# Two-armed mobile robot for chemistry labs

**Who and why**
- For university and industrial chemistry labs whose instruments stand on separate benches.
- A wheeled robot with two gripper arms carries vials between instruments and does the two-handed steps, day and night.
- About 20 a year. A premium product: reliability comes before price.

**Getting about**
- Arms folded, passes a doorway 900 mm wide and 2 m high.
- Turns on the spot in a 1.3 m aisle, and closes up sideways to a bench between two instruments.
- 1 m/s on the level; climbs 1:20 ramps.
- All wheels keep their grip on floors uneven by 10 mm, yet the body stays steady while the arms work.
- 8 hours on one charge; the charger stays in the lab.
- Under 300 kg, and liftable by a hoist.

**Handling**
- Each arm: 5 kg at the tool flange, gripper included, 800 mm out from the shoulder.
- Tool flange to ISO 9409-1-50-4-M6, for customers' own tools.
- Grips vessels from 24 to 75 mm across.
- Carries at least ten 24 mm vials (ISO 8362-1), standing within 100 mm of the 900 mm bench height.
- Both hands can work at the same rack at once.
- Finds a vessel although the robot has parked up to 10 mm off.

**Safety and surroundings**
- Stops for a person coming from any side; stop function to PL d.
- Emergency stops within reach at both ends.
- Indoor lab; spilt solvent must not run inside.

**Service**
- A failed arm joint is exchanged at the customer's site with hand tools.

**Our shop**
- We assemble, wire and test. We have lathes, mills, sheet-metal machines and a weld bay. Suppliers cast, forge, mould, extrude, print, coat and build electronics.

---

## What the brief loads

The mass budget is 236 kg. Adding up the pieces points nearer 266 kg, so I load the running gear with 266 kg, or 650 N a wheel on average. A 1:20 ramp then pulls back with 266 × 9.81 / 20 = 130 N.

The arms set the rest. With a 1.8 kg gripper and camera and 3.2 kg in the fingers, I estimate 124 N m at a stretched shoulder and 13.6 N m at the first wrist, both to be tested. The vessel alone gives that wrist 3.2 × 9.81 × 0.27 = 8.5 N m.

## Choices that shape the robot

| Question | Taken | Rival | Why the rival loses |
|---|---|---|---|
| Closing up sideways | four mecanum wheels | two driven wheels and castors | cannot move sideways; must drive out and back in |
| | | four steered wheels | four more drives to steer them |
| Uneven floor | rear axle rocks | both axles fixed | a stiff frame stands on three wheels |
| Two hands at one rack | one shoulder 200 mm higher | both level | 122 mm joints meet when the arms cross; the step leaves 78 mm |
| Joint sizes | large for three axes, small for the wrists | large throughout | reducers alone add 3 × 1.34 kg near 0.85 m: 33 N m more, 157 in all against 140 |
| Footing of the arms | two portals under the deck | deck plate alone | two 20 × 50 beams have ten times the second moment of a 300 mm strip of 12 mm plate |

The body is 920 × 680 mm. Its corners sweep a circle of 1,144 mm. The deck is at 920 mm, so rack and bench are nearly level.

## Wheels that stay down, a body that stays level

Each 200 mm wheel has a 22 N m gearmotor: 22 / 0.1 = 220 N, or 880 N from four. At 690°/s the robot does 1.2 m/s. The motor shaft is keyed into a hollow wheel shaft on two 6005 bearings, so the gearbox carries hardly any wheel load.

The front axle is bolted fast. The rear one turns ±1.8° on a lengthwise pivot, which gives 18 mm between wheels 576 mm apart. A free pivot would let the body sway, so two gas springs, preloaded to 1,000 N and 195 mm off centre, hold it level up to 195 N m. As the axle starts to rock, that moment shifts 195 / 0.576 = 340 N between the rear wheels and, at the average load, still leaves the lighter one about 310 N.

A sideways arm puts 124 N m on its shoulder. The body without arms, about 188 kg, resists tipping with 188 × 9.81 × 0.288 = 531 N m.

## From the arms' feet to the floor

The higher arm stands on a turned cone, the other on the deck. Under the arms the deck rests on two beams, four 40 mm posts and a band of 40 × 90 mm steel tube. Sleeves carry the screws' clamping force through the tubes. Below come top plate, posts, 12 mm chassis plate and axles. I estimate that a foot tilts 0.8 mrad under 120 N m, or 0.7 mm at the hand; this needs testing.

## One joint in two sizes

A cast T-shaped housing takes a reducer, a motor cartridge, a brake and two encoder rings on a hollow axis.

| | Large | Small |
|---|---|---|
| Motor × 100:1, before losses | 220 N m | 25 N m |
| Reducer, mean | 140 N m | 14 N m |
| Needed, lasting | 124 N m | 13.6 N m |
| Brake × 100 | 200 N m | 30 N m |

Both motors are wound for 3,000 rpm, which gives 180°/s. Crossed rollers in the reducer carry the link. The 86/80 mm upper arm tube sees 180 N m / 15.7 cm³ = 11 MPa; it is sized for stiffness.

Links join by a spigot, radial screws and a clocking pin. One latched plug connects each joint's lead to the next, so a joint comes out whole. Bought arms would save much development, but would leave joint repair to their maker.

## Fingers for a vial and a flask

A left- and right-hand screw of 2 mm lead moves both jaws. The 0.085 N m servo gives 2π × 0.085 / 0.002 = 267 N before losses, rated 235 N for both jaws together. Each finger has two rubber pads, between which a vessel lies as in a vee. A depth camera finds the vessel before the last approach.

The rack holds twelve vials at 48 mm pitch. Opened to 36 mm, the 12 mm fingers pass 4 mm from the next vials.

## Making twenty a year

There are 120 housings of each size a year: enough for sand patterns, too few for dies. A large housing cut from solid would start as a block of over 5 kg.

| Pieces | Material | Process | What it asks of the shape |
|---|---|---|---|
| Joint housings, elbows | A356 | sand cast, bored | 4 mm walls, R3 blends, cored rooms |
| Caps, lead bridges, rack | PA12 | nylon powder printing | thin walls, no draft |
| Cartridges, flanges, arm tubes, cone, feet | 6061 | turned, drilled | round forms, seats bored together |
| Rotor shafts | 7075 | turned, flat milled | one flat drives the brake |
| Gripper housing, carriers, fingers | 6061 | milled | few set-ups |
| Chassis, floor, deck | 6061 | laser cut, drilled | flat plates with threads |
| Posts, beams, rails | 6061 | sawn, drilled | stock sections |
| Panels, skirts | 5052 | laser cut; side panels folded | plain outlines |
| Axles, band | S235 | sawn or cut, welded | room for weld beads |
| Wheel shafts | C45 | turned, broached | a clear way for the broach |
| Wrist guards | polyurethane foam | foamed in a mould | parted round the rim |

Motors, reducers, brakes, bearings, wheels, gas springs, battery, controllers, scanners and pendant are bought.

## Power, cables and stopping

The pack must still last a shift when it has aged to 80% of its capacity: 8 × 350 / (48 × 0.8) = 73 Ah. One of 60 Ah would do 8.2 hours when new but only 6.6 by then. The 48 V, 80 Ah pack holds 3,840 Wh: at 350 W, 11 hours new and 8.8 aged. That leaves nearly a tenth for a draw above 350 W, still to be measured. The charger stays in the lab and feeds a 30 A socket, so a full charge takes at least 80 / 30 = 2.7 hours. Work through the night stays open: someone must plug the robot in. Contacts it could dock with aren't in the model yet; the buyer must be asked about them. Two contactors in series feed wheels and arms. A separate 24 V supply keeps the computer and the grippers alive during a stop.

Joint power and data run through the hollow axes. Gripper and camera leads run outside, with slack loops at foot, elbow and wrist. The three wrists share one loop, so software keeps the sum of their angles within one turn.

Four scanners, one to a side, look out under the skirts from heads 75 to 115 mm above the floor. There they see feet, but not someone who reaches over a bench from its far side.

## Order of assembly and service

Joints are built, zeroed and tested first. Then come axles, chassis, battery and drives, band, cabinet frame, controllers and deck. The arms follow, built from the base outward, then the pendant and skins. For service, the tool leads are unstrapped and any tape over the screws is peeled off, the coupling screws come out, the joint draws back and its plug is released. The battery slides out sideways; at 33 kg it takes two people. Two screws of each side scanner lie under it.

## Check against the brief

| Target | Verdict |
|---|---|
| Doorway | met: about 805 mm wide and 1,670 mm high, arms folded |
| 1.3 m aisle, sideways docking | met: 1,144 mm; mecanum wheels |
| 1 m/s, 1:20 ramp | met by calculation: 1.2 m/s; 880 N against 130 N |
| 10 mm floor, steady body | 18 mm of travel; grip and sway to be tested |
| 8 hours | not shown: 3,840 × 0.8 / 350 = 8.8 h with the pack at 80% of its capacity, but 350 W is an estimate; to be tested. Above 384 W the pack must grow |
| Under 300 kg, hoist | 236 kg budgeted, perhaps 266; to be weighed. Four 0.5 t rings, 360 mm up; a spreader that keeps the slings off the arms, and the hold against tipping, have to be worked out |
| 5 kg, 800 mm | reach met: 917 mm to the last wrist's axis; load to be tested |
| Tool flange | met: four M6 on a 50 mm circle, 31.5 mm recess, 6 mm pin |
| Vessels 24 to 75 mm | met across: opens to 85 mm. The camera lets a vessel rise only 50 mm above the pads' middle; for taller flasks it must move aside |
| Ten vials near bench height | met: twelve, 23 mm above it |
| Both hands at one rack | to be tested |
| 10 mm parking error | to be tested |
| PL d, people on all sides | not met across a bench, where the scanners see no one; the rest to be calculated to ISO 13849-1 and tested |
| Stops at both ends | met: one at each end of the deck, 50 and 60 mm from its edge and about 950 mm up, one on the pendant |
| Spills | not shown: gasket under the deck, sealed buttons, but open fan grilles below its flush edge and no seal under the arms' feet. Drip edges and seals must be added; to be tested |
| Joint exchange on site | to be tested |
| Price | not costed |

Some weak spots stay open. The first wrist has only 3% in hand, on an estimate: it needs a larger reducer or a shorter gripper. The joints have no hard stops; these, or axis limits held to PL d, must come before release. The flange has no force sensor, and the camera does not see the pads, so the errors of the last, blind approach must be added up. The higher arm's shoulder overhangs the body's side by 80 mm, so the scanners' fields must allow for it.

## Hands over the bench

The model does not yet have any means for the arms to feel a touch. At a bench they could strike someone, so before release they must stop at a touch, with speed and force held to PL d within the contact limits of ISO/TS 15066. How the joints feel that touch has to be worked out and tested, and the arms will work more slowly.

design.py (build123d, millimetres) builds the pieces and their assembly, and ends with product, the parts list, where each made piece names the folder of its shop programs. Part 1 of 4:

FILE: design.py
"""Mobile robot chemist: two six-axis arms with grippers on a cabinet, over a base with four mecanum wheels."""

import math
from collections import defaultdict, namedtuple
from itertools import groupby
from types import SimpleNamespace as Sizes

from build123d import *


# ---------------------------------------------------------------- body
LENGTH = 920
WIDTH = 680
BASE_TOP, BAND_HIGH, CABINET_HIGH = 385, 90, 445
FLOOR_Z = BASE_TOP + BAND_HIGH
DECK_Z = FLOOR_Z + CABINET_HIGH
SKIRT_T, SKIRT_Z, ARCH_R = 3, 115, 110  # the scanners look out under the skirts
PANEL_T, PANEL_BEND, PANEL_RETURN, PANEL_GAP = 2, 2.5, 45, 1
BASE_X, BASE_Y = LENGTH / 2 - SKIRT_T, WIDTH / 2 - SKIRT_T
ROOM_X, ROOM_Y = LENGTH / 2 - PANEL_T, WIDTH / 2 - PANEL_T
CHASSIS_Z, CHASSIS_T, CHASSIS_Y, WING_X = 170, 12, 235, 215
CHASSIS_TOP = CHASSIS_Z + CHASSIS_T
TOP_T, TOP_WINDOW, FLOOR_T, DECK_T = 10, (740, 500), 6, 12
POST, CABINET_POST, POST_BOLTS, POST_SCREWS = (30, 60), (20, 50), 30, 28
BEAM, BEAM_X, BEAM_SCREWS, ARM_POST, ARM_POST_BOLTS = (20, 50), (130, 370), (-260, -150, -50, 50, 150, 260), 40, 22  # two portals under the arms
BEAM_Z = DECK_Z - DECK_T - BEAM[1]
ARM_POST_HIGH = BEAM_Z - FLOOR_Z - FLOOR_T
DECK_GASKET, DECK_GAP = (8, 3), 2  # the deck laps over the panels
PANEL_HIGH = CABINET_HIGH - DECK_T - DECK_GAP
BASE_POST_HIGH = BASE_TOP - TOP_T - CHASSIS_TOP
CABINET_POST_HIGH = CABINET_HIGH - FLOOR_T - DECK_T
BASE_POST_Y, CABINET_POST_Y, MIDDLE_POST = 200, 295, (130, 0)
END_SKIRT_SCREWS, PANEL_SCREWS = (45, 150), (50, 215, 380)  # up each post
RAIL, RAIL_BOLTS = (25, 40), (-400, -200, 200, 400)
RAIL_Y, RAIL_Z = BASE_Y - RAIL[0] / 2, BASE_TOP - TOP_T - RAIL[1] / 2
HOIST_X, HOIST_Z, HOIST_BOSS, HOIST_LINK, HOIST_WIRE = 257, 360, (34, 26), (44, 70), 11
SKIRT_SCREW_X, SKIRT_SCREW_Z, SKIRT_FOOT_X = 330, 368, 180
SOUNDER_AT, SOUNDER, SOUNDER_SCREWS = (-347.5, 323), (60, 60, 35), 35
ISOLATOR_AT, ISOLATOR, ISOLATOR_KNOB, ISOLATOR_SCREWS = (-90, 300), (75, 75, 50), (52, 18), 56
PORT_Z, PORT_BEZEL, PORT_RIM, PORT_SOCKET, PORT_SCREWS = 155, (115, 70, 4), 11, (70, 20), 104
BAND_Y, BAND_TUBE, BAND_WALL, BAND_ENDS = 320, 40, 2, (-430, 400)
BAND_TUBE_Y = BAND_Y - PANEL_T - BAND_TUBE / 2
BAND_REAR, BAND_SLANT, BAND_SCREW_X = -442, 38, (-280, -126, 126, 375)
BAND_SCREW_Z = (17, 81)  # the upper row stays below the tube's corner
BAND_SCREWS = [(x, z) for z, row in zip(BAND_SCREW_Z, (BAND_SCREW_X, BAND_SCREW_X[::2])) for x in row]
BAND_BOLTS, BAND_SLEEVE, RIVET_NUT = (-370, -100), (14, 10), (7, 11)
CORNER_POST, GUSSET_T, CORNER_Y, GUSSET_SCREWS = 15, 10, 329, (420, 445)
FAN, FAN_DEEP, FAN_HOLES, FAN_Z = 120, 25, 105, 300
SCANNER, SCANNER_HEAD, SCANNER_SCREWS, SCANNER_LEAD = (80, 80, 55), 40, (28, 60), -70
END_SCANNER, SIDE_SCANNER = (434, 100), (296, -105)  # outward from the middle, and to the left
CABLE_HOLE, RISER_HOLE_AT, DECK_GLAND_AT = 60, (200, 0), (-335, -110)
MOTOR_HOLE_AT, CHARGE_HOLE_AT, LEAD_HOLE, PLUG_WINDOW = (230, 70), (190, -60), 25, 40
PANEL_HOLE, PANEL_NECK, PANEL_SEAT, PANEL_NOTCH, CONTACT_BLOCK = 22, 14, (45, 4), (3.2, 14), (30, 44, 32)  # IEC 60947-5-1
GLAND = Sizes(m=20, thread=8, flats=24, d=23, high=27, web=1.5)  # EN 62444 M20 x 1.5, on its sealing washer; its insert has a hole for each lead
STOPS_AT, POWER_AT, RESET_AT, LAMP_AT, ANTENNA_AT = ((-400, 270), (410, 0)), (-400, 200), (-400, 150), (-330, 295), (60, 295)
RACK_AT, RACK, RACK_RIM, RACK_SCREWS = (-90, 10), (284, 100, 18), 10, 192
WELL, WELL_FLARE, WELLS, VIAL_PITCH = 24.6, (2, 4), (6, 2), 48  # for 24 mm vials, ISO 8362-1
MARKER_AT, MARKER, MARKER_SLOPE, MARKER_SCREWS = (-392, -190), (40, 70, 80), 62, 40

# Cased units: length, width, height, and the middle of the foot
UNITS = {
    "Battery": ((280, 600, 135), [(0, 0, CHASSIS_TOP)]),  # slides out under the far hoist rail
    "Wheel drive": ((90, 150, 40), [(-340, 0, CHASSIS_TOP), (340, 0, CHASSIS_TOP)]),
    "Power unit": ((90, 140, 50), [(225, -160, CHASSIS_TOP)]),
    "Contactor": ((60, 60, 70), [(215, 130, CHASSIS_TOP), (215, 195, CHASSIS_TOP)]),
    "Inertial unit": ((36, 40, 20), [(-210, -140, CHASSIS_TOP)]),
    "Arm controller": ((460, 230, 300), [(-160, -150, FLOOR_Z + FLOOR_T), (-160, 150, FLOOR_Z + FLOOR_T)]),
    "Computer": ((170, 190, 70), [(290, -170, FLOOR_Z + FLOOR_T)]),
    "Converter": ((90, 160, 60), [(190, 170, FLOOR_Z + FLOOR_T)]),
    "Safety controller": ((90, 160, 90), [(330, 170, FLOOR_Z + FLOOR_T)]),
    "Router": ((80, 150, 30), [(340, 7, FLOOR_Z + FLOOR_T)]),
    "Fuse block": ((36, 140, 50), [(128, 0, FLOOR_Z + FLOOR_T)]),
}
UNIT_FOOT, UNIT_FOOT_T, UNIT_STRIP, UNIT_LEDGE = 16, 3, (16, 8), 20
BATTERY_WINDOW = (240, 410)  # ends short of the side scanners' seats

# ---------------------------------------------------------------- running gear
WHEEL_R, AXLE_X = 100, 340
AXLE_TUBE, AXLE_WALL, AXLE_HALF, AXLE_PLATE, AXLE_PLATE_T, AXLE_BORE = 100, 3, 200, 120, 10, 82
AXLE_PAD, AXLE_PAD_Y, AXLE_PAD_SCREWS = (80, 40, 20), 140, 50
PIVOT_D, PIVOT_BAR, PIVOT_BUSH, HANGER_T, HANGER_WIDE, HANGER_SCREWS = 20, 25, (24, 30, 2), 12, 90, (-32, 0, 32)
PIVOT_SHOULDER = AXLE_TUBE / 2 + 3  # room for the weld
HANGER_X = PIVOT_SHOULDER + PIVOT_BUSH[2] + 0.4
BUFFER, BUFFER_Y, ROCK = (30, 15), 140, 1.8
PLUNGER = Sizes(y=AXLE_HALF - AXLE_PLATE_T / 2, m=24, long=55, rod=12, piston=(16, 8), gland=4, stroke=10)  # its rod bears on the axle plate's edge
HUB = Sizes(flange=116, flange_t=10, pcd=100, barrel=57, long=70, bearing=(25, 47, 12), inner_at=14)
GEARMOTOR = Sizes(flange=80, pcd=70, pilot=50, gearbox=(62, 65), square=60, long=172, shaft=14, shaft_long=32, key=5, socket=(9, 16, 22))
SPINDLE = Sizes(start=6, flange=60, face=82, pilot=30, pcd=46, relief=19.5, groove=(23.9, 1.3))
WHEEL = Sizes(wide=82, disc=192, disc_t=4, drum=110, hollow=100, web=12, rollers=10, roller_r=16, roller_long=74, pin=8)

# ---------------------------------------------------------------- pendant
PENDANT, PENDANT_BACK, PENDANT_AT, PENDANT_LEAN = (230, 300, 30), (180, 250, 16), (-436, -20, DECK_Z + 268), 24
SCREEN = (168, 254)
PENDANT_STOP_AT, PENDANT_STOP, ENABLE_AT, ENABLE = (-99, 126), (16, 29, 20), (0, 95), (50, 22, 6)  # on the face's far corner, and under that hand's fingers
PENDANT_LEADS = (6, 4)  # supply and data; stop button and enabling switch
VESA, CRADLE, CRADLE_T, CRADLE_DOWN = 75, 100, 4, 58  # VESA 75
PENDANT_STUD = Sizes(m=4, thread=8, d=6, head=(12, 3), play=0.2)
LEVER = Sizes(hub=18, high=30, long=63, lean=15)
STAND_BAR, STAND_X, STAND_PIVOT, HEAD_PIVOT, HEAD_DOWN, STAND_LINK = 30, -325, 78, 24, 80, (36, 4)
STAND_DOWEL_AT, STAND_DOWEL = (9, 9), 6

# ---------------------------------------------------------------- arms
SHOULDER_HIGH, UPPER_ARM, FOREARM, ELBOW_OFFSET, WRIST_OFFSET, FLANGE_OFFSET = 162.5, 425, 392, 131, 126, 100
CONE_HIGH, CONE_D, ARM_X = 200, 190, (278, 240)
ARM_Y = (-205, 250)
CONE_BORES, CONE_PCD = (144, 110), 166
FOOT_D, FOOT_PCD, FOOT_SEAT, FOOT_SCALLOP, FOOT_OUTLET = 149, 132, 38, 16, (16, 16)
FOOT_BORE, DOWEL, DOWEL_SEAT = 108, 8, (8.03, 10)
# Foot; base, shoulder, elbow and three wrist angles
ARMS = {
    "near": ((ARM_X[0], ARM_Y[0], DECK_Z + CONE_HIGH), (-9, 48.5, 114.5, 66, 0, 0)),
    "far": ((ARM_X[1], ARM_Y[1], DECK_Z), (-9, 47.5, 115, 67.5, 0, 0)),
}
UPPER_TUBE, UPPER_BORE, UPPER_FLARE = 86, 80, (116, 40)
FORE_TUBE, FORE_BORE, FORE_FLARE = 65, 60, 18
ELBOW_BALL, WALL, BLEND, NECK_STEP = 96, 4, 3, 0.25
SLANT, CAP_WALL, CAP_GAP, RING_GAP = 15, 2.5, 2, 5
GASKET_T, RING_T, RING_STRETCH = 3, 5, 1.02  # the foam before it is squeezed into those gaps
SLIDE_RING_T, SEAM_BAND = 1.5, (12, 0.8)
LINER_WALL, LINER_PROUD, TUBE_GROUND = 0.5, 2, 0.05
FIT, SLIP, BOND, PRESS, K5, LEAD_IN = 0.04, 0.08, 0.05, 0.02, 0.01, 0.5
BOARD_T, WASHER_T, STANDOFF_FLATS, STUD, BRAKE_FLAT = 2, 1.3, 5.5, 5, 0.5
ENCODER_GAP, ENCODER_HUB, SET_SCREW = 1.4, 3.5, (2, 6)  # from board to ring, 0.5 over the chips
MOTOR_PLUG_HIGH, BUS_PAIR = 17.6, 2
WIRES = {-1: "red plastic", 0: "white plastic", 1: "black plastic"}  # 48 V, bus pair and return, side by side
SADDLE = Sizes(wide=8, high=6, foot=1.2, bar=1.5, tunnel=(3.5, 1.6), angles=(60, 180))  # one for a lead, one for its socket
TIE, TIE_HEAD = (2.5, 1), (4.7, 3.6, 5)
BRIDGE = Sizes(beam=4, eye=(9, 6.8), lip=1.2, play=0.3)
CONNECTOR = Sizes(long=28, wide=11, high=9, mouth=7, wall=1, key=2.5, latch=(3, 0.8), barb=(4, 0.6), play=0.1)
JOINT_DOWEL, OUTPUT_DOWEL, DOWEL_PLAY = 3, (10, 4), 0.03  # dowels clock the pieces, and their screws carry the torque
TOOL_CABLE, STRAP_T, STRAP_NARROW, STRAP_WIDE, CUFF_WIDE = 10, 2.5, 10, 18, 46
TOOL_LEAD, CLIP_WIDE, CLIP_DOWN = TOOL_CABLE / 2, 26, 35  # gripper's and camera's lead run side by side
WRIST_GUARD = Sizes(d=130, start=27, end=58, lip=3, edge=3, gap=1.5, bond=0.04)

# A spigot in a socket, clocked by a radial pin in a notch. Its threads lie DRAW nearer to the shoulder than the countersinks, so the screws draw it home.
KEY, DRAW = Sizes(d=4, long=8, proud=1.5, back=3.5, notch=(4.04, 3, 6)), 0.1
BIG_PLUG = Sizes(outer=122, d=100, deep=14.5, count=8, m=5, screw=20, back=7.5, key=0)
MID_PLUG = Sizes(outer=90, d=78, deep=20, count=8, m=5, screw=12, back=9, key=0)
SMALL_PLUG = Sizes(outer=80, d=70, deep=10, count=8, m=3, screw=10, back=5, key=0)
TOOL_PLUG = Sizes(outer=76, d=66, deep=12, count=4, m=4, screw=12, back=6, key=22.5)

# Joints: z runs toward the output, the neck points along x
LARGE = Sizes(
    name="Large", plug=BIG_PLUG, d=122, neck=76, out=62, rear=46, cap=72, cap_r=11, ring=12, seat=37,
    gear=Sizes(size=25, od=115, flange=9, pcd=102, count=12, m=4, body=90, depth=27.5, face=21, input=33.5, bore=29, shaft=35,
               out_d=76, out_pcd=57, in_d=42, in_pcd=35.5, in_m=3, torque=(140, 204), grams=(1428, 420, 200)),
    motor=Sizes(od=85, stack=20, ends=5.5, gap_d=63, bore=51, rim=2.2, at=-17.5, torque=2.2, grams=(295, 172, 170)),
    brake=Sizes(d=66, long=14, pcd=58, m=3, disc=50, screw=16, torque=2, grams=(230, 35)),
    flange_t=4, floor=-24, bearing=(25, 37, 7), bearing_name="6805", shoulder=28, tube=(18, 15), web=8, dowel=20,
    gear_screw=20, out_screw=16, shaft_screw=25, standoffs=(25, 8), standoff_pcd=76, lead=(76, 6), lead_plugs=(43, 40),
    hub_end=-17, rings=(56, 40, 34.5), pole_pairs=(64, 32), chip_r=(24.3, 13.5), ring_grams=(88, 26),
    board=100, wire_rows=(36, 44), wire_pitch=7, wire_hole=3.75, wire=3.4, bridge=4, saddle_r=14, rated=140, peak=180)
SMALL = Sizes(
    name="Small", plug=SMALL_PLUG, d=80, neck=50, out=50, rear=31, cap=62, cap_r=14, ring=8, seat=28,
    gear=Sizes(size=14, od=74, flange=7, pcd=64, count=8, m=3, body=54, depth=26, face=19, input=32.5, bore=14, shaft=18,
               out_d=45, out_pcd=34, in_d=27, in_pcd=21, in_m=2.5, torque=(14, 36), grams=(490, 150, 70)),
    motor=Sizes(od=50, stack=8, ends=4, gap_d=35, bore=26, rim=1.6, at=-16.5, torque=0.25, grams=(40, 42, 32)),
    brake=Sizes(d=37, long=10, pcd=31, m=2.5, disc=25, screw=12, torque=0.3, grams=(50, 8)),
    flange_t=3, floor=-23, bearing=(15, 24, 5), bearing_name="6802", shoulder=16.4, tube=(10, 8), web=6, dowel=16,
    gear_screw=16, out_screw=12, shaft_screw=20, standoffs=(20, 6), standoff_pcd=52, lead=(45, 4), lead_plugs=(29.2, 28),
    hub_end=-20, rings=(44, 30, 28.5), pole_pairs=(32, 32), chip_r=(18.4, 11.2), ring_grams=(62, 16),
    board=70, wire_rows=(26, 31), wire_pitch=5, wire_hole=2.15, wire=2.1, bridge=3.3, saddle_r=9.5, rated=14, peak=28)
WRIST_OUTLET = (21, -14)  # across the large board: the holes for the wrists' fused wire and its return
for j in (LARGE, SMALL):
    j.front = j.out - RING_GAP
    j.ledge = j.seat - j.flange_t
    j.face = j.seat + j.gear.face
    j.input = j.seat - j.gear.input
    j.cartridge = j.gear.body + 4
    j.back = j.floor - j.bearing[2] - 2.5
    j.brake_seat = j.back - 1
    j.shaft_end = j.back - j.brake.long - 0.5 - ENCODER_HUB
    j.board_z = j.back - j.standoffs[0]
    j.ring_z = j.board_z + ENCODER_GAP
    j.boss_z = j.board_z - BOARD_T - j.standoffs[1]
    j.tie_x = j.tube[0] / 2 + BRIDGE.lip + SADDLE.tunnel[0] / 2 + 0.3
RATIO = 100
STANDOFF_START, MOTOR_LEAD_ANGLE, BRAKE_LEAD_ANGLE = 60, 120, 270
FOOT_HIGH = SHOULDER_HIGH - LARGE.out
ELBOW_FACE, ELBOW_NECK = ELBOW_OFFSET - LARGE.out, 80
UPPER_LONG = UPPER_ARM - 2 * LARGE.neck
FORE_LONG = FOREARM - ELBOW_NECK - SMALL.neck
EXTENSION = WRIST_OFFSET - SMALL.out - SMALL.neck
FLANGE = Sizes(long=FLANGE_OFFSET - SMALL.out, d=63, pcd=50, recess=31.5, recess_deep=6, pin=6, plate=14)  # ISO 9409-1-50-4-M6

# ---------------------------------------------------------------- gripper
ADAPTER_T, RISER_STEP, RISER_HIGH, RISER_D = 6, 22, 46, 56
RISER_BORE, RISER_PCD, CAMERA_PCD = 44, 32, 66
CAMERA, CAMERA_X, CAMERA_SCREWS, CAMERA_PLATE = (25, 90, 25), 56, 45, (88, 76, 4)
GRIP = Sizes(back=-28, front=34, half=63, high=65, room=53, wall=5, corner=6, plate=7, lip=1, screws=(-12, 24), cover_screws=40, cover_t=1.5)
GRIP_Z = ADAPTER_T + RISER_HIGH + GRIP.high / 2
GRIP_WALL_Z = (GRIP.high + GRIP.room) / 4
STROKE, OPENING, SCREW_LEAD = 85, 60, 2
BALL_SCREW_X, BALL_SCREW_D, NUT_D, JOURNAL, SCREW_BEARING = 20, 8, 14, 6, (5, 11, 5)
ROD_D, ROD_Z, ROD_SEAT, GUIDE_BUSH = 8, 18.5, 4, (11, 45)
MODULE, TEETH, GEAR_WIDE, BACKLASH = 1, 24, 5, 0.1
GEAR_KEY, GEAR_KEYWAY_TO = 2, JOURNAL / 2 + 1  # DIN 6885
GEAR_Y = GRIP.half - 0.5 - GEAR_WIDE
SERVO, SERVO_X, SERVO_Y, SERVO_PILOT, SERVO_SCREWS = (28, 85), BALL_SCREW_X - MODULE * TEETH, 50, 10, 20
BRACKET, BRACKET_SCREWS, GRIP_SOCKET_AT = (31, 44, 6), 34, (4, 50)
GRIP_SOCKET = Sizes(m=16, thread=6, flats=20, d=15, high=45)  # with the lead's plug on it
BRUSH = Sizes(back=(4, 1.5), long=14, thick=0.6)
JAW_T, JAW_WIDE, JAW_FACE, TONGUE, FINGER_SCREWS = 12, 19, 42, 22, 11
FINGER_ROOT, FINGER_TIP, FINGER_TOP, FINGER_END = 8, 88, 32, 19
PAD, PAD_PITCH = (7, 18, 2), 16  # a vessel lies between the two pads of each finger as in a vee

# Thread: pitch, clearance hole, cap head, countersunk head, button head, key
METRIC = {2: (0.4,), 2.5: (0.45, 2.9, 4.5, 5.6, 4.7, 2), 3: (0.5, 3.4, 5.5, 6.72, 5.7, 2.5), 4: (0.7, 4.5, 7, 8.96, 7.6, 3), 5: (0.8, 5.5, 8.5, 11.2, 9.5, 4),
          6: (1, 6.6, 10, 13.44, 10.5, 5), 8: (1.25, 9, 13, 17.92, 14, 6), 12: (1.75, 13, 18, 26.88, 21, 10), 16: (1.5,), 20: (1.5,), 22: (1.5,), 24: (1.5,)}
SUNK = 0.3  # countersunk heads lie this far under the face

X, Y, Z, ORIGIN = Vector(1, 0, 0), Vector(0, 1, 0), Vector(0, 0, 1), Vector(0, 0, 0)
UP = (Align.CENTER, Align.CENTER, Align.MIN)
DOWN = (Align.CENTER, Align.CENTER, Align.MAX)
SIDES = (-1, 1)

# ================================================================ features
Bore = namedtuple("Bore", "at along d depth kind sink", defaults=("drill", 0))


def polar(r, angle, z=0):
    return Vector(r * math.cos(math.radians(angle)), r * math.sin(math.radians(angle)), z)


def circle_of(pcd, count, z, start=0):
    return [polar(pcd / 2, start + 360 * k / count, z) for k in range(count)]


def corners_of(long, wide, middle=ORIGIN):
    return [Vector(middle) + Vector(a * long / 2, b * wide / 2) for a in SIDES for b in SIDES]


def at_height(points, z):
    return [Vector(p.X, p.Y, z) for p in map(Vector, points)]


def plain(points, along, d, depth, kind="drill"):
    return [Bore(Vector(p), along, d, depth, kind) for p in points]


def clear(points, along, m, depth):
    return plain(points, along, METRIC[m][1], depth)


def countersunk(points, along, m, depth):
    return [Bore(Vector(p), along, METRIC[m][1], depth, "drill", METRIC[m][3] + 2 * SUNK) for p in points]


def tapped(points, along, m, depth, blind=False):
    return plain(points, along, m, depth, "blind tap" if blind else "tap")


def pilot_of(hole):
    """Diameter and depth of the drill that goes before a blind tap or reamer."""
    if hole.kind == "blind tap":
        pitch = METRIC[hole.d][0]
        return round(hole.d - pitch + 0.001, 1 if hole.d > 3 else 2), hole.depth + 3 * pitch
    return round(hole.d - (0.2 if hole.d < 13 else 0.5), 1), hole.depth + (hole.kind == "ream")


def drill(holes):
    for _, alike in groupby(holes, lambda h: h[2:]):
        alike = list(alike)
        hole = alike[0]
        with Locations(*[Plane(h.at, z_dir=h.along) for h in alike]):
            Cylinder(hole.d / 2, hole.depth, align=UP, mode=Mode.SUBTRACT)
            if hole.sink:
                Cone(hole.sink / 2, hole.d / 2 - 0.5, (hole.sink - hole.d) / 2 + 0.5, align=UP, mode=Mode.SUBTRACT)
            if hole.kind.startswith("blind"):
                d, depth = pilot_of(hole)
                Cylinder(d / 2, depth, align=UP, mode=Mode.SUBTRACT)
                with Locations((0, 0, depth)):
                    Cone(d / 2, 0, 0.3 * d, align=UP, mode=Mode.SUBTRACT)


def outline(points, plane=Plane.XY):
    """A face from its corners. A third figure breaks that corner: a chamfer, or a radius if it is negative."""
    with BuildSketch(plane) as sketch:
        Polygon(*[p[:2] for p in points], align=None)
        for u, v, size in (p for p in points if len(p) == 3):
            corner = sketch.vertices().sort_by_distance((u, v, 0))[0]
            if size > 0:
                chamfer(corner, size)
            else:
                fillet(corner, -size)
    return sketch.sketch


def half_section(points):
    return outline(points, Plane.XZ)


def ring_section(outer, inner, z0, z1):
    return half_section([(inner / 2, z0), (outer / 2, z0), (outer / 2, z1), (inner / 2, z1)])


def sleeve(outer, inner, z0, z1):
    with BuildPart() as ring:
        revolve(ring_section(outer, inner, z0, z1), Axis.Z)
    return ring.part


def frame(origin, z, x):
    return Plane(origin, x_dir=x, z_dir=z).location


def point(place, *p):
    return (place * Pos(*p)).position


def way(place, direction):
    return point(place, direction) - place.position


def spokes(plug):
    return circle_of(2, plug.count, 0, 180 / plug.count)


def socket_bore(plug, mouth):
    return Bore(mouth.position, way(mouth, Z), plug.d, plug.deep, "bore", plug.d + 2 * LEAD_IN)


def socket_holes(plug, mouth):
    """Radial screw holes of a socket; z of the mouth points into it."""
    wall = (plug.outer - plug.d) / 2
    return [h for s in spokes(plug) for h in countersunk([point(mouth, s * plug.outer / 2 + Z * plug.back)], way(mouth, -s), plug.m, wall + 1)]


def key_notch(plug, mouth):
    wide, reach, deep = KEY.notch
    with BuildPart() as notch:
        with BuildSketch(Plane(mouth * Rot(0, 0, plug.key))):
            with Locations((plug.d / 2, 0)):
                RectangleRounded(2 * reach, wide, KEY.proud)
        extrude(amount=deep)
    return notch.part


def spigot_holes(plug, z, sense, bore, clock=0):
    """Its threads, and the seat of its pin, which is turned by clock from the socket's own angle."""
    out = polar(1, plug.key + clock)
    return ([h for s in spokes(plug) for h in tapped([s * plug.d / 2 + Z * (z + sense * (plug.back - DRAW))], -s, plug.m, (plug.d - bore) / 2 + 1)]
            + plain([out * plug.d / 2 + Z * (z + sense * KEY.back)], -out, KEY.d - PRESS, KEY.long - KEY.proud + 0.5, "blind ream"))


def spigot(plug, z, sense, bore):
    """Corners of a spigot, from its shoulder over its end to the bore."""
    r, end = (plug.d - SLIP) / 2, z + sense * (plug.deep - 0.5)
    return [(r, z), (r, end, LEAD_IN), (bore / 2, end)]


# ================================================================ joints
def neck_mouth(length):
    return frame(X * length, -X, Z)


def rear_plane(j, gap=0):
    return Plane((0, 0, -j.rear - gap), z_dir=Z.rotate(Axis.Y, SLANT))


def neck_section(points):
    """A half section about x, from (radius, x) corners."""
    return outline([(p[1], p[0], *p[2:]) for p in points], Plane.XZ)


def housing_room(j, wall=WALL):
    """The cored room of a housing: behind the bolt ring, and out through the neck."""
    r, throat, floor = j.d / 2 - wall, j.plug.d / 2 - 3, j.neck - j.plug.deep
    with BuildPart() as room:
        revolve(neck_section([(0, 0), (r - 0.5, 0), (r - 0.5, floor - 12), (throat, floor - 2), (throat, floor + 3), (0, floor + 3)]), Axis.X)
        revolve(half_section([(0, -j.cap), (r, -j.cap), (r, j.ledge - j.ring, -2), (0, j.ledge - j.ring)]), Axis.Z)
        split(bisect_by=Plane.XY.offset(j.ledge - j.ring), keep=Keep.BOTTOM)
    return room.part


def dowel_spot(j, pcd, z):
    """Between two screws of a bolt circle, away from the neck."""
    return polar(pcd / 2, 180 + 180 / j.gear.count, z)


def housing_holes(j):
    return (tapped(circle_of(j.gear.pcd, j.gear.count, j.ledge), -Z, j.gear.m, j.ring) + socket_holes(j.plug, neck_mouth(j.neck))
            + plain([dowel_spot(j, j.gear.pcd, j.ledge)], -Z, JOINT_DOWEL - PRESS, j.ring, "ream"))


def housing_form(j, past=0):
    """A housing's outside before its ends are cut: barrel and neck, with a blend between them."""
    with BuildPart() as form:
        Cylinder(j.d / 2, 2 * j.cap, rotation=(0, 0, 180))
        Cylinder(j.d / 2 - NECK_STEP, j.neck + past, rotation=(0, 90, 0), align=UP)
        fillet(form.edges().filter_by(GeomType.BSPLINE), BLEND)
    return form.part


def joint_housing(j):
    lip, bore = j.gear.od / 2 + 0.5, j.cartridge / 2
    with BuildPart() as housing:
        add(housing_form(j))
        split(bisect_by=rear_plane(j), keep=Keep.TOP)
        add(housing_room(j), mode=Mode.SUBTRACT)
        revolve(half_section([(0, 0), (bore, 0), (bore, j.ledge - LEAD_IN), (bore + LEAD_IN, j.ledge), (lip, j.ledge), (lip, j.d), (0, j.d)]), Axis.Z, mode=Mode.SUBTRACT)
        revolve(ring_section(j.d + 2, 0, j.front, j.d), Axis.Z, mode=Mode.SUBTRACT)  # room for the flat ring
        drill([socket_bore(j.plug, neck_mouth(j.neck)), *housing_holes(j)])
        add(key_notch(j.plug, neck_mouth(j.neck)), mode=Mode.SUBTRACT)
    return housing.part


def cap_holes(j):
    return countersunk(circle_of(j.standoff_pcd, 3, -j.cap, STANDOFF_START), Z, 3, j.cap + j.boss_z)


def joint_cap(j):
    r, top = j.d / 2, -j.cap + CAP_WALL
    with BuildPart() as cap:
        revolve(half_section([(0, -j.cap), (r, -j.cap, -j.cap_r), (r, 0), (r - CAP_WALL, 0), (r - CAP_WALL, top, CAP_WALL - j.cap_r), (0, top)]), Axis.Z)
        split(bisect_by=rear_plane(j, CAP_GAP), keep=Keep.BOTTOM)
        with Locations(*circle_of(j.standoff_pcd, 3, j.boss_z, STANDOFF_START)):
            Cylinder(4.5, j.boss_z - top + 1, align=DOWN)
        drill(cap_holes(j))
    return cap.part


def cartridge_profile(j):
    r, seat, stator, winding = (j.cartridge - FIT) / 2, (j.bearing[1] + FIT) / 2, (j.motor.od + BOND) / 2, j.motor.od / 2 - j.motor.rim + 0.8
    step, lip, pilot_end = j.seat - j.gear.depth - 1, j.floor - j.bearing[2] - WASHER_T, j.ledge - j.ring
    return [(seat - 2, j.back), (r - 0.5, j.back, 0.3), (r - 0.5, pilot_end - 1), (r, pilot_end), (r, j.ledge), (j.gear.od / 2, j.ledge), (j.gear.od / 2, j.seat),
            (j.gear.body / 2, j.seat, LEAD_IN), (j.gear.body / 2, step), (stator, step, LEAD_IN), (stator, j.motor.at), (winding, j.motor.at),
            (winding, j.floor), (seat, j.floor, LEAD_IN), (seat, lip), (seat - 2, lip)]


def cartridge_holes(j):
    floor = j.floor - j.back
    return (clear(circle_of(j.gear.pcd, j.gear.count, j.seat), -Z, j.gear.m, j.flange_t)
            + tapped(circle_of(j.brake.pcd, 3, j.back, 90), Z, j.brake.m, floor)
            + tapped(circle_of(j.standoff_pcd, 3, j.back, STANDOFF_START), Z, 3, STUD + 0.8, True)
            + plain([dowel_spot(j, j.gear.pcd, j.seat)], -Z, JOINT_DOWEL + DOWEL_PLAY, j.flange_t, "ream"))


def lead_notch_depth(j):
    """The notch in which the motor's lead bends out to its plug."""
    return j.floor - j.back + 1


def motor_cartridge(j):
    with BuildPart() as cartridge:
        revolve(half_section(cartridge_profile(j)), Axis.Z)
        with BuildSketch(Plane.XY.offset(j.back)):
            with PolarLocations(j.cartridge / 2, 1, MOTOR_LEAD_ANGLE):
                SlotCenterToCenter(j.cartridge - j.lead[0], j.lead[1])
        extrude(amount=lead_notch_depth(j), mode=Mode.SUBTRACT)
        drill(cartridge_holes(j))
    return cartridge.part


def rotor_shaft_profile(j):
    bore, hub, collar = j.tube[0] / 2 + 1, (j.motor.bore - BOND) / 2, j.motor.bore / 2 + 2.5
    tail, journal, pilot = (j.bearing[0] - FIT) / 2, (j.bearing[0] + K5) / 2, (j.gear.in_d + PRESS) / 2
    rear, front, rim = j.hub_end, j.motor.at + j.motor.stack + 2, j.input + 3
    return [(bore, j.shaft_end), (tail, j.shaft_end, LEAD_IN), (tail, j.back), (journal, j.back + 2), (journal, j.floor), (j.shoulder / 2, j.floor),
            (j.shoulder / 2, rear), (hub, rear, 0.3), (hub, front), (collar, front), (collar, rim), (pilot, rim, LEAD_IN), (pilot, j.input), (bore, j.input)]


def brake_flat(j):
    """What the flat that drives the brake's hub takes off the shaft."""
    with BuildSketch(Plane.XY.offset(j.brake_seat)) as flat:
        with Locations((j.bearing[0] / 2 - BRAKE_FLAT, 0)):
            Rectangle(2 * BRAKE_FLAT, j.bearing[0] / 2, align=(Align.MIN, Align.CENTER))
    return flat.sketch


def rotor_shaft_holes(j):
    return clear(circle_of(j.gear.in_pcd, 6, j.input), -Z, j.gear.in_m, j.input - j.hub_end)


def rotor_shaft(j):
    with BuildPart() as shaft:
        revolve(half_section(rotor_shaft_profile(j)), Axis.Z)
        extrude(brake_flat(j), j.shaft_end - j.brake_seat, mode=Mode.SUBTRACT)
        drill(rotor_shaft_holes(j))
    return shaft.part


def flange_pocket(j):
    return j.plug.d - 4 * j.plug.m


def output_flange_profile(j):
    pilot, seat, top = (j.gear.out_d + PRESS) / 2, (j.tube[0] - TUBE_GROUND - 2 * PRESS) / 2, j.face + j.web
    return [(seat, j.face, 0.3), (pilot, j.face), (pilot, j.face - 2, 0.3), (j.gear.od / 2, j.face - 2), (j.gear.od / 2, j.out),
            *spigot(j.plug, j.out, 1, flange_pocket(j)), (flange_pocket(j) / 2, top), (j.tube[1] / 2, top, LEAD_IN), (j.tube[1] / 2, top - 1), (seat, top - 1)]


def output_screw_holes(j):
    return clear(circle_of(j.gear.out_pcd, j.gear.count, j.face + j.web), -Z, j.gear.m, j.web)


def output_flange_holes(j):
    return (output_screw_holes(j) + spigot_holes(j.plug, j.out, 1, flange_pocket(j))
            + plain([dowel_spot(j, j.gear.out_pcd, j.face + j.web)], -Z, JOINT_DOWEL - PRESS, j.web, "ream")
            + tapped([polar(j.saddle_r, angle, j.face + j.web) for angle in SADDLE.angles], -Z, 3, j.web))


def output_flange(j):
    with BuildPart() as flange:
        revolve(half_section(output_flange_profile(j)), Axis.Z)
        drill(output_flange_holes(j))
    return flange.part


def cable_tube(j):
    return sleeve(j.tube[0] - TUBE_GROUND, j.tube[1], j.ring_z, j.face + j.web - 1)


def flat_ring(j):
    return sleeve(j.d - 1, round(j.gear.od / RING_STRETCH, 1), 0, RING_T)


def slide_ring(j):
    """The flat ring presses this onto the housing's rim, where it runs."""
    return sleeve(j.d - 1, j.gear.od + 0.5, 0, SLIDE_RING_T)


def cap_gasket(j):
    long = round(j.d / math.cos(math.radians(SLANT)))
    with BuildPart() as gasket:
        with BuildSketch():
            SlotOverall(long - 1, j.d - 1)
            SlotOverall(long - 2 * WALL, j.d - 2 * WALL, mode=Mode.SUBTRACT)
        extrude(amount=GASKET_T)
    return gasket.part


def drive_board(j):
    with BuildPart() as board:
        with BuildSketch():
            Circle(j.board / 2)
            Circle(j.tube[0] / 2, mode=Mode.SUBTRACT)
            with PolarLocations(j.standoff_pcd / 2, 3, STANDOFF_START):
                Circle(1.6, mode=Mode.SUBTRACT)
            with Locations(*[(x, s * j.wire_pitch) for x in j.wire_rows for s in SIDES]):  # the leads are soldered in outside the encoder rings
                Circle(j.wire_hole / 2, mode=Mode.SUBTRACT)
            if j is LARGE:
                with Locations(*[(j.wire_rows[0], y) for y in WRIST_OUTLET]):
                    Circle(SMALL.wire_hole / 2, mode=Mode.SUBTRACT)
        extrude(amount=BOARD_T)
    return board.part


def bridge_eyes(j):
    return [polar(j.standoff_pcd / 2, s * STANDOFF_START) for s in SIDES]


def lead_bridge(j):
    """Stands on the board, round two standoffs and under the cap's bosses. Its bell mouth lines the board's hole, and the lead is tied to its tongue."""
    eyes, hole, bore = bridge_eyes(j), j.tube[0] / 2, j.tube[1] / 2 - LINER_WALL
    with BuildPart() as bridge:
        with BuildSketch():
            with Locations((eyes[0].X, 0)):
                Rectangle(BRIDGE.beam, 2 * eyes[1].Y)
            Rectangle(eyes[0].X, SADDLE.wide, align=(Align.MIN, Align.CENTER))
            Circle(hole + BRIDGE.lip)
        extrude(amount=j.bridge)
        Cylinder(hole - BRIDGE.play, BOARD_T, align=DOWN)
        revolve(half_section([(0, -BOARD_T), (bore, -BOARD_T), (bore, j.bridge, -2), (hole + BRIDGE.lip, j.bridge), (0, 2 * j.bridge)]), Axis.Z, mode=Mode.SUBTRACT)
        with Locations((j.tie_x, 0, 0)):
            Box(SADDLE.tunnel[0], 2 * SADDLE.wide, j.bridge - SADDLE.bar, align=UP, mode=Mode.SUBTRACT)
        with Locations(*eyes):
            Cylinder(BRIDGE.eye[0] / 2, j.standoffs[1] - BRIDGE.play, align=UP)
        drill(plain(eyes, Z, BRIDGE.eye[1], j.standoffs[1]))
    return bridge.part


SADDLE_BOLT = clear([Z * (SADDLE.foot - SADDLE.high)], -Z, 3, SADDLE.foot)


def make_tie_saddle():
    """Its origin is the middle of its top, on which the lead lies."""
    with BuildPart() as saddle:
        Box(SADDLE.wide, SADDLE.wide, SADDLE.high, align=DOWN)
        with Locations((0, 0, -SADDLE.bar)):
            Box(SADDLE.tunnel[0], SADDLE.wide, SADDLE.tunnel[1], align=DOWN, mode=Mode.SUBTRACT)
        drill(plain([ORIGIN], -Z, 6, SADDLE.high - SADDLE.foot) + SADDLE_BOLT)
    return saddle.part


def cable_tie(wide, high):
    """Drawn closed round a saddle's bar and a bundle of that size."""
    half, (strip, thick) = max(wide, SADDLE.wide) / 2, TIE
    with BuildPart() as tie:
        for t, mode in ((thick, Mode.ADD), (0, Mode.SUBTRACT)):
            corners = [(-half - t, -SADDLE.bar - t), (half + t, -SADDLE.bar - t), (half + t, high + t, -1 - t), (-half - t, high + t, -1 - t)]
            extrude(outline(corners, Plane.YZ), strip / 2, both=True, mode=mode)
        with Locations((0, -half, (high - SADDLE.bar) / 2)):
            Box(*TIE_HEAD, align=(Align.CENTER, Align.MAX, Align.CENTER))
    return tie.part


def lead_tie(j):
    return cable_tie(2 * j.wire + BUS_PAIR, j.wire)


def connector_section(x, inset=0):
    """Across socket and plug; a cut corner keys the plug's nose."""
    c = CONNECTOR
    y, low, high = c.wide / 2 - inset, inset, c.high - inset
    return outline([(-y, low), (y, low), (y, high, c.key if inset else -1), (-y, high, -1)], Plane.YZ.offset(x))


def make_lead_socket():
    c = CONNECTOR
    with BuildPart() as socket:
        extrude(connector_section(-c.long / 2), c.long / 2 + c.mouth)
        extrude(connector_section(0, c.wall), c.mouth, mode=Mode.SUBTRACT)
        extrude(outline([(c.barb[0], c.high), (c.mouth, c.high), (c.barb[0], c.high + c.barb[1])], Plane.XZ), c.latch[0] / 2, both=True)
    return socket.part


def make_lead_plug():
    c, end = CONNECTOR, CONNECTOR.long / 2
    hook, under = c.barb[0] - c.play, c.high + c.barb[1] + c.play
    with BuildPart() as plug:
        extrude(connector_section(c.mouth), end - c.mouth)
        extrude(connector_section(c.play, c.wall + c.play), c.mouth)
        extrude(outline([(end, c.high), (end, under + c.latch[1]), (hook - 2, under + c.latch[1]), (hook - 2, under), (hook, c.high + c.play), (hook, under),
                         (end - 1.5, under), (end - 1.5, c.high)], Plane.XZ), c.latch[0] / 2, both=True)
    return plug.part


def reducer_holes(j):
    return clear(circle_of(j.gear.pcd, j.gear.count, j.seat + j.gear.flange), -Z, j.gear.m, j.gear.flange)


def reducer_housing(j):
    g = j.gear
    bore, race, low, top = g.shaft / 2 + 0.45, g.out_d / 2 + 0.45, j.seat - g.depth, j.face - 3
    with BuildPart() as case:
        revolve(half_section([(bore, low), (g.body / 2 - 0.01, low, 0.8), (g.body / 2 - 0.01, j.seat), (g.od / 2, j.seat), (g.od / 2, j.seat + g.flange),
                              (g.body / 2, j.seat + g.flange), (g.body / 2, top, 0.8), (race, top), (race, j.seat + 2), (bore, j.seat + 2)]), Axis.Z)
        drill(reducer_holes(j) + plain([dowel_spot(j, g.pcd, j.seat)], Z, JOINT_DOWEL + DOWEL_PLAY, g.flange))
    return case.part


def reducer_output_threads(j):
    return tapped(circle_of(j.gear.out_pcd, j.gear.count, j.face), -Z, j.gear.m, 10)


def reducer_output(j):
    bore, r = j.gear.shaft / 2 + 0.45, j.gear.out_d / 2
    with BuildPart() as disc:
        revolve(half_section([(bore, j.seat + 2.3), (r, j.seat + 2.3), (r, j.face, LEAD_IN), (bore, j.face)]), Axis.Z)
        drill(reducer_output_threads(j) + plain([dowel_spot(j, j.gear.out_pcd, j.face)], -Z, JOINT_DOWEL + SLIP, OUTPUT_DOWEL[1] + 1))
    return disc.part


def wave_generator_threads(j):
    return tapped(circle_of(j.gear.in_pcd, 6, j.input), Z, j.gear.in_m, j.gear.input - j.gear.depth - 0.4)


def wave_generator(j):
    g, collar = j.gear, j.seat - j.gear.depth - 0.4
    with BuildPart() as shaft:
        revolve(half_section([(g.bore / 2, j.input), (g.in_d / 2, j.input, LEAD_IN), (g.in_d / 2, collar), (g.shaft / 2, collar),
                              (g.shaft / 2, j.face - 1), (g.bore / 2, j.face - 1)]), Axis.Z)
        drill(wave_generator_threads(j))
    return shaft.part


def stator(j):
    m = j.motor
    with BuildPart() as stack:
        with BuildSketch(Plane.XY.offset(m.at)):
            Circle(m.od / 2)
            Circle(m.gap_d / 2, mode=Mode.SUBTRACT)
            with PolarLocations(m.gap_d / 2, 18):  # slot mouths
                Rectangle(2.4, 1.2, mode=Mode.SUBTRACT)
        extrude(amount=m.stack)
        chamfer(stack.faces().sort_by(Axis.Z)[0].outer_wire().edges(), 0.3)
    return stack.part


def winding(j):
    m = j.motor
    outer, inner = m.od / 2 - m.rim, m.gap_d / 2 + 1.3
    with BuildPart() as coils:
        for root, tip in ((m.at, m.at - m.ends), (m.at + m.stack, m.at + m.stack + m.ends)):
            revolve(half_section([(inner, root), (outer, root), (outer, tip, 1.2), (inner, tip, 1.2)]), Axis.Z)
    return coils.part


def magnet_rotor(j):
    bore, r, rear, front = j.motor.bore / 2, j.motor.gap_d / 2 - 0.6, j.motor.at - 2, j.motor.at + j.motor.stack + 2
    with BuildPart() as rotor:
        revolve(half_section([(bore, rear), (r, rear), (r, front), (bore, front, LEAD_IN)]), Axis.Z)
    return rotor.part


def brake_holes(j):
    return clear(circle_of(j.brake.pcd, 3, j.back - j.brake.long + j.brake.m, 90), Z, j.brake.m, j.brake.long)


def brake_body(j):
    b = j.brake
    bore, race, end = j.bearing[0] / 2 + 3, b.disc / 2 + 0.4, j.back - b.long
    with BuildPart() as body:
        revolve(half_section([(bore, end), (b.d / 2, end), (b.d / 2, j.back), (bore, j.back), (bore, j.back - 1.8), (race, j.back - 1.8),
                              (race, j.back - 4.2), (bore, j.back - 4.2)]), Axis.Z)
        drill(brake_holes(j) + plain(circle_of(b.pcd, 3, end, 90), Z, METRIC[b.m][2] + 0.4, b.m))
    return body.part


def brake_disc(j):
    """Its hub slips over the shaft's flat, and stays between the flat's end and the encoder ring."""
    end = j.shaft_end + ENCODER_HUB
    with BuildPart() as disc:
        revolve(ring_section(j.bearing[0] + 5, j.bearing[0], end, j.brake_seat), Axis.Z)
        extrude(Pos(FIT, 0) * brake_flat(j), end - j.brake_seat)
        revolve(ring_section(j.brake.disc, j.bearing[0] + 2, j.back - 4, j.back - 2), Axis.Z)
    return disc.part


def motor_ring_thread(j):
    """For a set screw on the shaft's flat."""
    return tapped([(j.rings[0] / 2, 0, j.shaft_end + ENCODER_HUB / 2)], -X, SET_SCREW[0], (j.rings[0] - j.bearing[0]) / 2 + BRAKE_FLAT)


def output_ring_thread(j):
    return tapped([(j.rings[2] / 2, 0, j.shaft_end - 2)], -X, SET_SCREW[0], (j.rings[2] - j.tube[0] + TUBE_GROUND) / 2)


def motor_encoder_ring(j):
    bore, outer, inner, hub = j.bearing[0] / 2, j.rings[0] / 2, j.rings[1] / 2, j.shaft_end + ENCODER_HUB
    with BuildPart() as ring:
        revolve(half_section([(bore, hub), (bore, j.shaft_end), (inner, j.shaft_end), (inner, j.ring_z), (outer, j.ring_z), (outer, hub)]), Axis.Z)
        drill(motor_ring_thread(j) + plain([output_ring_thread(j)[0].at], X, 2.5, outer))  # the key reaches the inner ring's screw through this hole
    return ring.part


def output_encoder_ring(j):
    with BuildPart() as ring:
        revolve(ring_section(j.rings[2], j.tube[0], j.ring_z, j.shaft_end - 0.5), Axis.Z)
        drill([h._replace(depth=h.depth + 1) for h in output_ring_thread(j)])
    return ring.part


def tube_bush(j):
    return sleeve(j.tube[0] + 2 + 2 * PRESS, j.tube[0] + FIT, j.shaft_end, j.shaft_end + 8)


def tube_liner(j):
    """The wires twist in this liner; it stands proud of the flange's edge."""
    return sleeve(j.tube[1] - 2 * BOND, j.tube[1] - 2 * LINER_WALL, j.ring_z, j.face + j.web + LINER_PROUD)


def wave_washer(j):
    return sleeve(j.bearing[1] - 1, j.bearing[1] - 5, j.floor - j.bearing[2] - WASHER_T, j.floor - j.bearing[2])


def bearing_ring(size, outer):
    bore, od, wide = size
    race = bore / 2 + 0.16 * (od - bore)
    r0, r1 = (race + 0.05, od / 2) if outer else (race, bore / 2)
    with BuildPart() as ring:
        revolve(half_section([(r0, 0), (r1, 0, 0.3), (r1, wide, 0.3), (r0, wide)]), Axis.Z)
    return ring.part


def standoff_thread(long):
    return tapped([Z * long], -Z, 3, min(long - 0.8, 7))


def standoff(long):
    with BuildPart() as post:
        with BuildSketch():
            RegularPolygon(STANDOFF_FLATS / 2, 6, major_radius=False, rotation=30)
        extrude(amount=long)
        Cylinder(1.5, STUD, align=DOWN)
        drill(standoff_thread(long))
    return post.part


def make_large_joint_housing():
    return joint_housing(LARGE)


def make_small_joint_housing():
    return joint_housing(SMALL)


def make_large_joint_cap():
    return joint_cap(LARGE)


def make_small_joint_cap():
    return joint_cap(SMALL)


def make_large_motor_cartridge():
    return motor_cartridge(LARGE)


def make_small_motor_cartridge():
    return motor_cartridge(SMALL)


def make_large_rotor_shaft():
    return rotor_shaft(LARGE)


def make_small_rotor_shaft():
    return rotor_shaft(SMALL)


def make_large_output_flange():
    return output_flange(LARGE)


def make_small_output_flange():
    return output_flange(SMALL)


def make_large_cable_tube():
    return cable_tube(LARGE)


def make_small_cable_tube():
    return cable_tube(SMALL)


def make_large_flat_ring():
    return flat_ring(LARGE)


def make_small_flat_ring():
    return flat_ring(SMALL)


def make_large_slide_ring():
    return slide_ring(LARGE)


def make_small_slide_ring():
    return slide_ring(SMALL)


def make_large_cap_gasket():
    return cap_gasket(LARGE)


def make_small_cap_gasket():
    return cap_gasket(SMALL)


def make_large_drive_board():
    return drive_board(LARGE)


def make_small_drive_board():
    return drive_board(SMALL)


def make_large_lead_bridge():
    return lead_bridge(LARGE)


def make_small_lead_bridge():
    return lead_bridge(SMALL)


# ================================================================ links
def foot_bolts(z):
    return circle_of(FOOT_PCD, 4, z, 45)


def foot_pins(z):
    return circle_of(FOOT_PCD, 2, z)


def dowel_slot(at):
    """The second dowel stands in a radial slot."""
    with BuildSketch() as slot:
        with Locations(at):
            SlotCenterToCenter(1, DOWEL_SEAT[0], rotation=math.degrees(math.atan2(at.Y, at.X)))
    return slot.sketch


CONE_PINS, CONE_BOLTS = circle_of(CONE_PCD, 2, 0), circle_of(CONE_PCD, 6, 0, 30)
CONE_PROFILE = [(CONE_BORES[0] / 2, 0), (CONE_D / 2, 0), (CONE_D / 2, 15), (FOOT_D / 2, CONE_HIGH), (CONE_BORES[1] / 2, CONE_HIGH),
                (CONE_BORES[1] / 2, 120), (CONE_BORES[0] / 2, 100)]

CONE_HOLES = (tapped(CONE_BOLTS, Z, 8, 16, True) + plain(CONE_PINS[:1], Z, *DOWEL_SEAT, "blind ream")
              + tapped(foot_bolts(CONE_HIGH), -Z, 8, 18, True) + plain(foot_pins(CONE_HIGH), -Z, DOWEL - PRESS, 12, "blind ream"))


def make_cone():
    with BuildPart() as cone:
        revolve(half_section(CONE_PROFILE), Axis.Z)
        extrude(dowel_slot(CONE_PINS[1]), DOWEL_SEAT[1], mode=Mode.SUBTRACT)
        drill(CONE_HOLES)
    return cone.part


FOOT_MOUTH = frame(Z * FOOT_HIGH, -Z, X)
FOOT_PROFILE = [(FOOT_BORE / 2, 0), (FOOT_D / 2, 0), (FOOT_D / 2, 10), (FOOT_D / 2 - 3, FOOT_SEAT), (BIG_PLUG.outer / 2, FOOT_HIGH - 16),
                (BIG_PLUG.outer / 2, FOOT_HIGH, LEAD_IN), (BIG_PLUG.d / 2, FOOT_HIGH, LEAD_IN), (BIG_PLUG.d / 2, FOOT_HIGH - 18), (FOOT_BORE / 2, FOOT_HIGH - 24)]
FOOT_HOLES = (clear(foot_bolts(0), Z, 8, FOOT_SEAT) + plain(foot_pins(0)[:1], Z, *DOWEL_SEAT, "blind ream") + socket_holes(BIG_PLUG, FOOT_MOUTH)
              + plain([(0, -FOOT_D / 2, FOOT_OUTLET[1])], Y, FOOT_OUTLET[0], (FOOT_D - FOOT_BORE) / 2 + 1))


def make_foot():
    with BuildPart() as foot:
        revolve(half_section(FOOT_PROFILE), Axis.Z)
        with BuildSketch(Plane.XY.offset(FOOT_SEAT)):  # scallops for the bolt heads
            with PolarLocations(FOOT_PCD / 2 + FOOT_SCALLOP / 2, 4, 45):
                SlotCenterToCenter(FOOT_SCALLOP, FOOT_SCALLOP)
        extrude(amount=FOOT_HIGH, mode=Mode.SUBTRACT)
        extrude(dowel_slot(foot_pins(0)[1]), DOWEL_SEAT[1], mode=Mode.SUBTRACT)
        drill(FOOT_HOLES)
        add(key_notch(BIG_PLUG, FOOT_MOUTH), mode=Mode.SUBTRACT)
    return foot.part


UPPER_PROFILE = [*spigot(BIG_PLUG, 0, -1, UPPER_BORE)[::-1], (UPPER_FLARE[0] / 2, 0), (UPPER_FLARE[0] / 2, 10, -20), (UPPER_TUBE / 2, UPPER_FLARE[1], -20),
                 (UPPER_TUBE / 2, UPPER_LONG - UPPER_FLARE[1], -20), (UPPER_FLARE[0] / 2, UPPER_LONG - 10, -20), (UPPER_FLARE[0] / 2, UPPER_LONG),
                 *spigot(BIG_PLUG, UPPER_LONG, 1, UPPER_BORE)]
UPPER_HOLES = spigot_holes(BIG_PLUG, 0, -1, UPPER_BORE, 90) + spigot_holes(BIG_PLUG, UPPER_LONG, 1, UPPER_BORE, 90)


def make_upper_arm_tube():
    with BuildPart() as tube:
        revolve(half_section(UPPER_PROFILE), Axis.Z)
        drill(UPPER_HOLES)
    return tube.part


FORE_PROFILE = [*spigot(MID_PLUG, 0, -1, FORE_BORE)[::-1], (MID_PLUG.outer / 2 - 1, 0), (MID_PLUG.outer / 2 - 1, 4), (FORE_TUBE / 2, FORE_FLARE, -10),
                (FORE_TUBE / 2, FORE_LONG - FORE_FLARE + 4, -10), (SMALL_PLUG.outer / 2, FORE_LONG - 4), (SMALL_PLUG.outer / 2, FORE_LONG),
                *spigot(SMALL_PLUG, FORE_LONG, 1, FORE_BORE)]
FORE_HOLES = spigot_holes(MID_PLUG, 0, -1, FORE_BORE, -90) + spigot_holes(SMALL_PLUG, FORE_LONG, 1, FORE_BORE, -90)


def make_forearm_tube():
    with BuildPart() as tube:
        revolve(half_section(FORE_PROFILE), Axis.Z)
        drill(FORE_HOLES)
    return tube.part


ELBOW_MOUTH = frame(Z * ELBOW_FACE, -Z, X)
ELBOW_HOLES = socket_holes(BIG_PLUG, ELBOW_MOUTH) + socket_holes(MID_PLUG, neck_mouth(ELBOW_NECK))


def elbow_form():
    """The elbow's outside: a barrel that narrows to a dome, and the forearm's neck."""
    r, ball = LARGE.d / 2, ELBOW_BALL / 2
    with BuildPart() as form:
        revolve(half_section([(0, -ball - 1), (ball - 3, -ball, -38), (r, ELBOW_FACE - 24, -60), (r, ELBOW_FACE), (0, ELBOW_FACE)]), Axis.Z)
        revolve(neck_section([(0, 0), (MID_PLUG.outer / 2, 0), (MID_PLUG.outer / 2, ELBOW_NECK), (0, ELBOW_NECK)]), Axis.X)
        fillet(form.edges().filter_by(GeomType.BSPLINE), BLEND)
    return form.part


def elbow_room(past=0):
    r, ball, throat, bore = LARGE.d / 2 - WALL, ELBOW_BALL / 2 - WALL, BIG_PLUG.d / 2 - 3, MID_PLUG.d / 2 - 2.5
    with BuildPart() as room:
        revolve(half_section([(0, -ball), (ball - 3, -ball, WALL - 38), (r - 1.5, ELBOW_FACE - 30, -6), (throat, ELBOW_FACE - 18),
                              (throat, ELBOW_FACE + past), (0, ELBOW_FACE + past)]), Axis.Z)
        revolve(neck_section([(0, 0), (bore, 0), (bore, ELBOW_NECK + past), (0, ELBOW_NECK + past)]), Axis.X)
    return room.part


def make_elbow():
    with BuildPart() as elbow:
        add(elbow_form())
        add(elbow_room(), mode=Mode.SUBTRACT)
        drill([socket_bore(BIG_PLUG, ELBOW_MOUTH), socket_bore(MID_PLUG, neck_mouth(ELBOW_NECK)), *ELBOW_HOLES])
        add([key_notch(BIG_PLUG, ELBOW_MOUTH), key_notch(MID_PLUG, neck_mouth(ELBOW_NECK))], mode=Mode.SUBTRACT)
    return elbow.part


EXTENSION_PROFILE = [(SMALL_PLUG.d / 2, 0, LEAD_IN), (SMALL.d / 2, 0), (SMALL.d / 2, EXTENSION), *spigot(SMALL_PLUG, EXTENSION, 1, flange_pocket(SMALL)),
                     (flange_pocket(SMALL) / 2, EXTENSION - 5), (SMALL_PLUG.d / 2, EXTENSION - 5)]
EXTENSION_HOLES = socket_holes(SMALL_PLUG, Location()) + spigot_holes(SMALL_PLUG, EXTENSION, 1, flange_pocket(SMALL))


def make_wrist_extension():
    with BuildPart() as extension:
        revolve(half_section(EXTENSION_PROFILE), Axis.Z)
        drill(EXTENSION_HOLES)
        add(key_notch(SMALL_PLUG, Location()), mode=Mode.SUBTRACT)
    return extension.part


TOOL_FLANGE_PROFILE = [(SMALL_PLUG.d / 2, 0, LEAD_IN), (SMALL.d / 2, 0), (SMALL.d / 2, FLANGE.long - 6.5, 3), (FLANGE.d / 2, FLANGE.long - 6.5),
                       (FLANGE.d / 2, FLANGE.long, LEAD_IN), (FLANGE.recess / 2, FLANGE.long, LEAD_IN),
                       (FLANGE.recess / 2, FLANGE.long - FLANGE.recess_deep), (0, FLANGE.long - FLANGE.recess_deep),
                       (0, FLANGE.long - FLANGE.plate), (SMALL_PLUG.d / 2, FLANGE.long - FLANGE.plate)]
TOOL_FLANGE_HOLES = (socket_holes(SMALL_PLUG, Location()) + tapped(circle_of(FLANGE.pcd, 4, FLANGE.long), -Z, 6, FLANGE.plate)
                     + plain([polar(FLANGE.pcd / 2, 45, FLANGE.long)], -Z, FLANGE.pin, 7, "blind ream"))


def make_tool_flange():
    with BuildPart() as flange:
        revolve(half_section(TOOL_FLANGE_PROFILE), Axis.Z)
        drill(TOOL_FLANGE_HOLES)
        add(key_notch(SMALL_PLUG, Location()), mode=Mode.SUBTRACT)
    return flange.part


def strap(d, wide):
    """A band round a link, with a loop toward x for the tool cable."""
    with BuildPart() as band:
        with BuildSketch():
            Circle(d / 2 + STRAP_T)
            with Locations((strap_eye(d), 0)):
                Circle(TOOL_CABLE / 2 + STRAP_T)
                Circle(TOOL_CABLE / 2 + 0.3, mode=Mode.SUBTRACT)
            Circle(d / 2, mode=Mode.SUBTRACT)
        extrude(amount=wide / 2, both=True)
    return band.part


def make_cable_clip():
    """A saddle with an eye, which carries the tool cable round with the base joint"""
    with BuildPart() as clip:
        add(strap(LARGE.d, STRAP_WIDE))
        Box(LARGE.d, CLIP_WIDE, STRAP_WIDE, align=(Align.MIN, Align.CENTER, Align.CENTER), mode=Mode.INTERSECT)
    return clip.part


def make_seam_band():
    """Black tape over a coupling's screws."""
    wide, thick = SEAM_BAND
    return sleeve(LARGE.d + 2 * thick, LARGE.d - 2 * NECK_STEP, BIG_PLUG.back - wide / 2, BIG_PLUG.back + wide / 2)


def guard_bore():
    """Corners of the guard's bore: bonded to its joint's barrel, and clear of the neck that turns in it."""
    g, r = WRIST_GUARD, SMALL.d / 2 + WRIST_GUARD.bond
    return [(r + g.gap + 0.5, g.end), (r + g.gap, SMALL.front), (r, SMALL.front - 1), (r, g.start)]


def make_wrist_guard():
    g = WRIST_GUARD
    with BuildPart() as guard:
        revolve(half_section([*guard_bore(), (SMALL.d / 2 + g.lip, g.start), (g.d / 2, g.end, -g.edge)]), Axis.Z)
        Cylinder(SMALL.d / 2 + BLEND, g.d, rotation=(0, 90, 0), align=UP, mode=Mode.SUBTRACT)  # round its own joint's neck
    return guard.part


def strap_eye(d):
    return (d + TOOL_CABLE) / 2 + STRAP_T


# ================================================================ gripper
ADAPTER_TOP = ADAPTER_T + TOOL_PLUG.deep - 0.5
ADAPTER_PROFILE = [(12, -4), ((FLANGE.recess - FIT) / 2, -4, LEAD_IN), ((FLANGE.recess - FIT) / 2, 0), (TOOL_PLUG.outer / 2, 0), (TOOL_PLUG.outer / 2, ADAPTER_T),
                   *spigot(TOOL_PLUG, ADAPTER_T, 1, 24)]
ADAPTER_BOLTS = clear(circle_of(FLANGE.pcd, 4, ADAPTER_TOP - 7), -Z, 6, ADAPTER_TOP - 7)
ADAPTER_HOLES = (plain(circle_of(FLANGE.pcd, 4, ADAPTER_TOP), -Z, 11, 7, "seat") + clear(circle_of(FLANGE.pcd, 4, ADAPTER_TOP), -Z, 6, ADAPTER_TOP)
                 + plain([polar(FLANGE.pcd / 2, 45)], Z, FLANGE.pin + DOWEL_PLAY, 5.5, "blind ream")
                 + spigot_holes(TOOL_PLUG, ADAPTER_T, 1, 24))


def make_tool_adapter():
    with BuildPart() as adapter:
        revolve(half_section(ADAPTER_PROFILE), Axis.Z)
        drill(ADAPTER_HOLES)
    return adapter.part


RISER_PROFILE = [(TOOL_PLUG.d / 2, 0, LEAD_IN), (TOOL_PLUG.outer / 2, 0), (TOOL_PLUG.outer / 2, RISER_STEP, LEAD_IN), (RISER_D / 2, RISER_STEP),
                 (RISER_D / 2, RISER_HIGH, 4), (8, RISER_HIGH), (8, RISER_HIGH - 6), (RISER_BORE / 2, RISER_HIGH - 6), (RISER_BORE / 2, TOOL_PLUG.deep),
                 (TOOL_PLUG.d / 2, TOOL_PLUG.deep)]
RISER_BOLTS = clear(circle_of(RISER_PCD, 4, RISER_HIGH - 6, 45), Z, 4, 6)
RISER_HOLES = socket_holes(TOOL_PLUG, Location()) + RISER_BOLTS + tapped(circle_of(CAMERA_PCD, 4, RISER_STEP), -Z, 3, 6.8, True)


def make_gripper_riser():
    with BuildPart() as riser:
        revolve(half_section(RISER_PROFILE), Axis.Z)
        drill(RISER_HOLES)
        add(key_notch(TOOL_PLUG, Location()), mode=Mode.SUBTRACT)
    return riser.part


CAMERA_PLATE_BOLTS = clear(circle_of(CAMERA_PCD, 4, CAMERA_PLATE[2]), -Z, 3, CAMERA_PLATE[2])
CAMERA_BOLTS = clear([(CAMERA_X, s * CAMERA_SCREWS / 2, 0) for s in SIDES], Z, 3, CAMERA_PLATE[2])
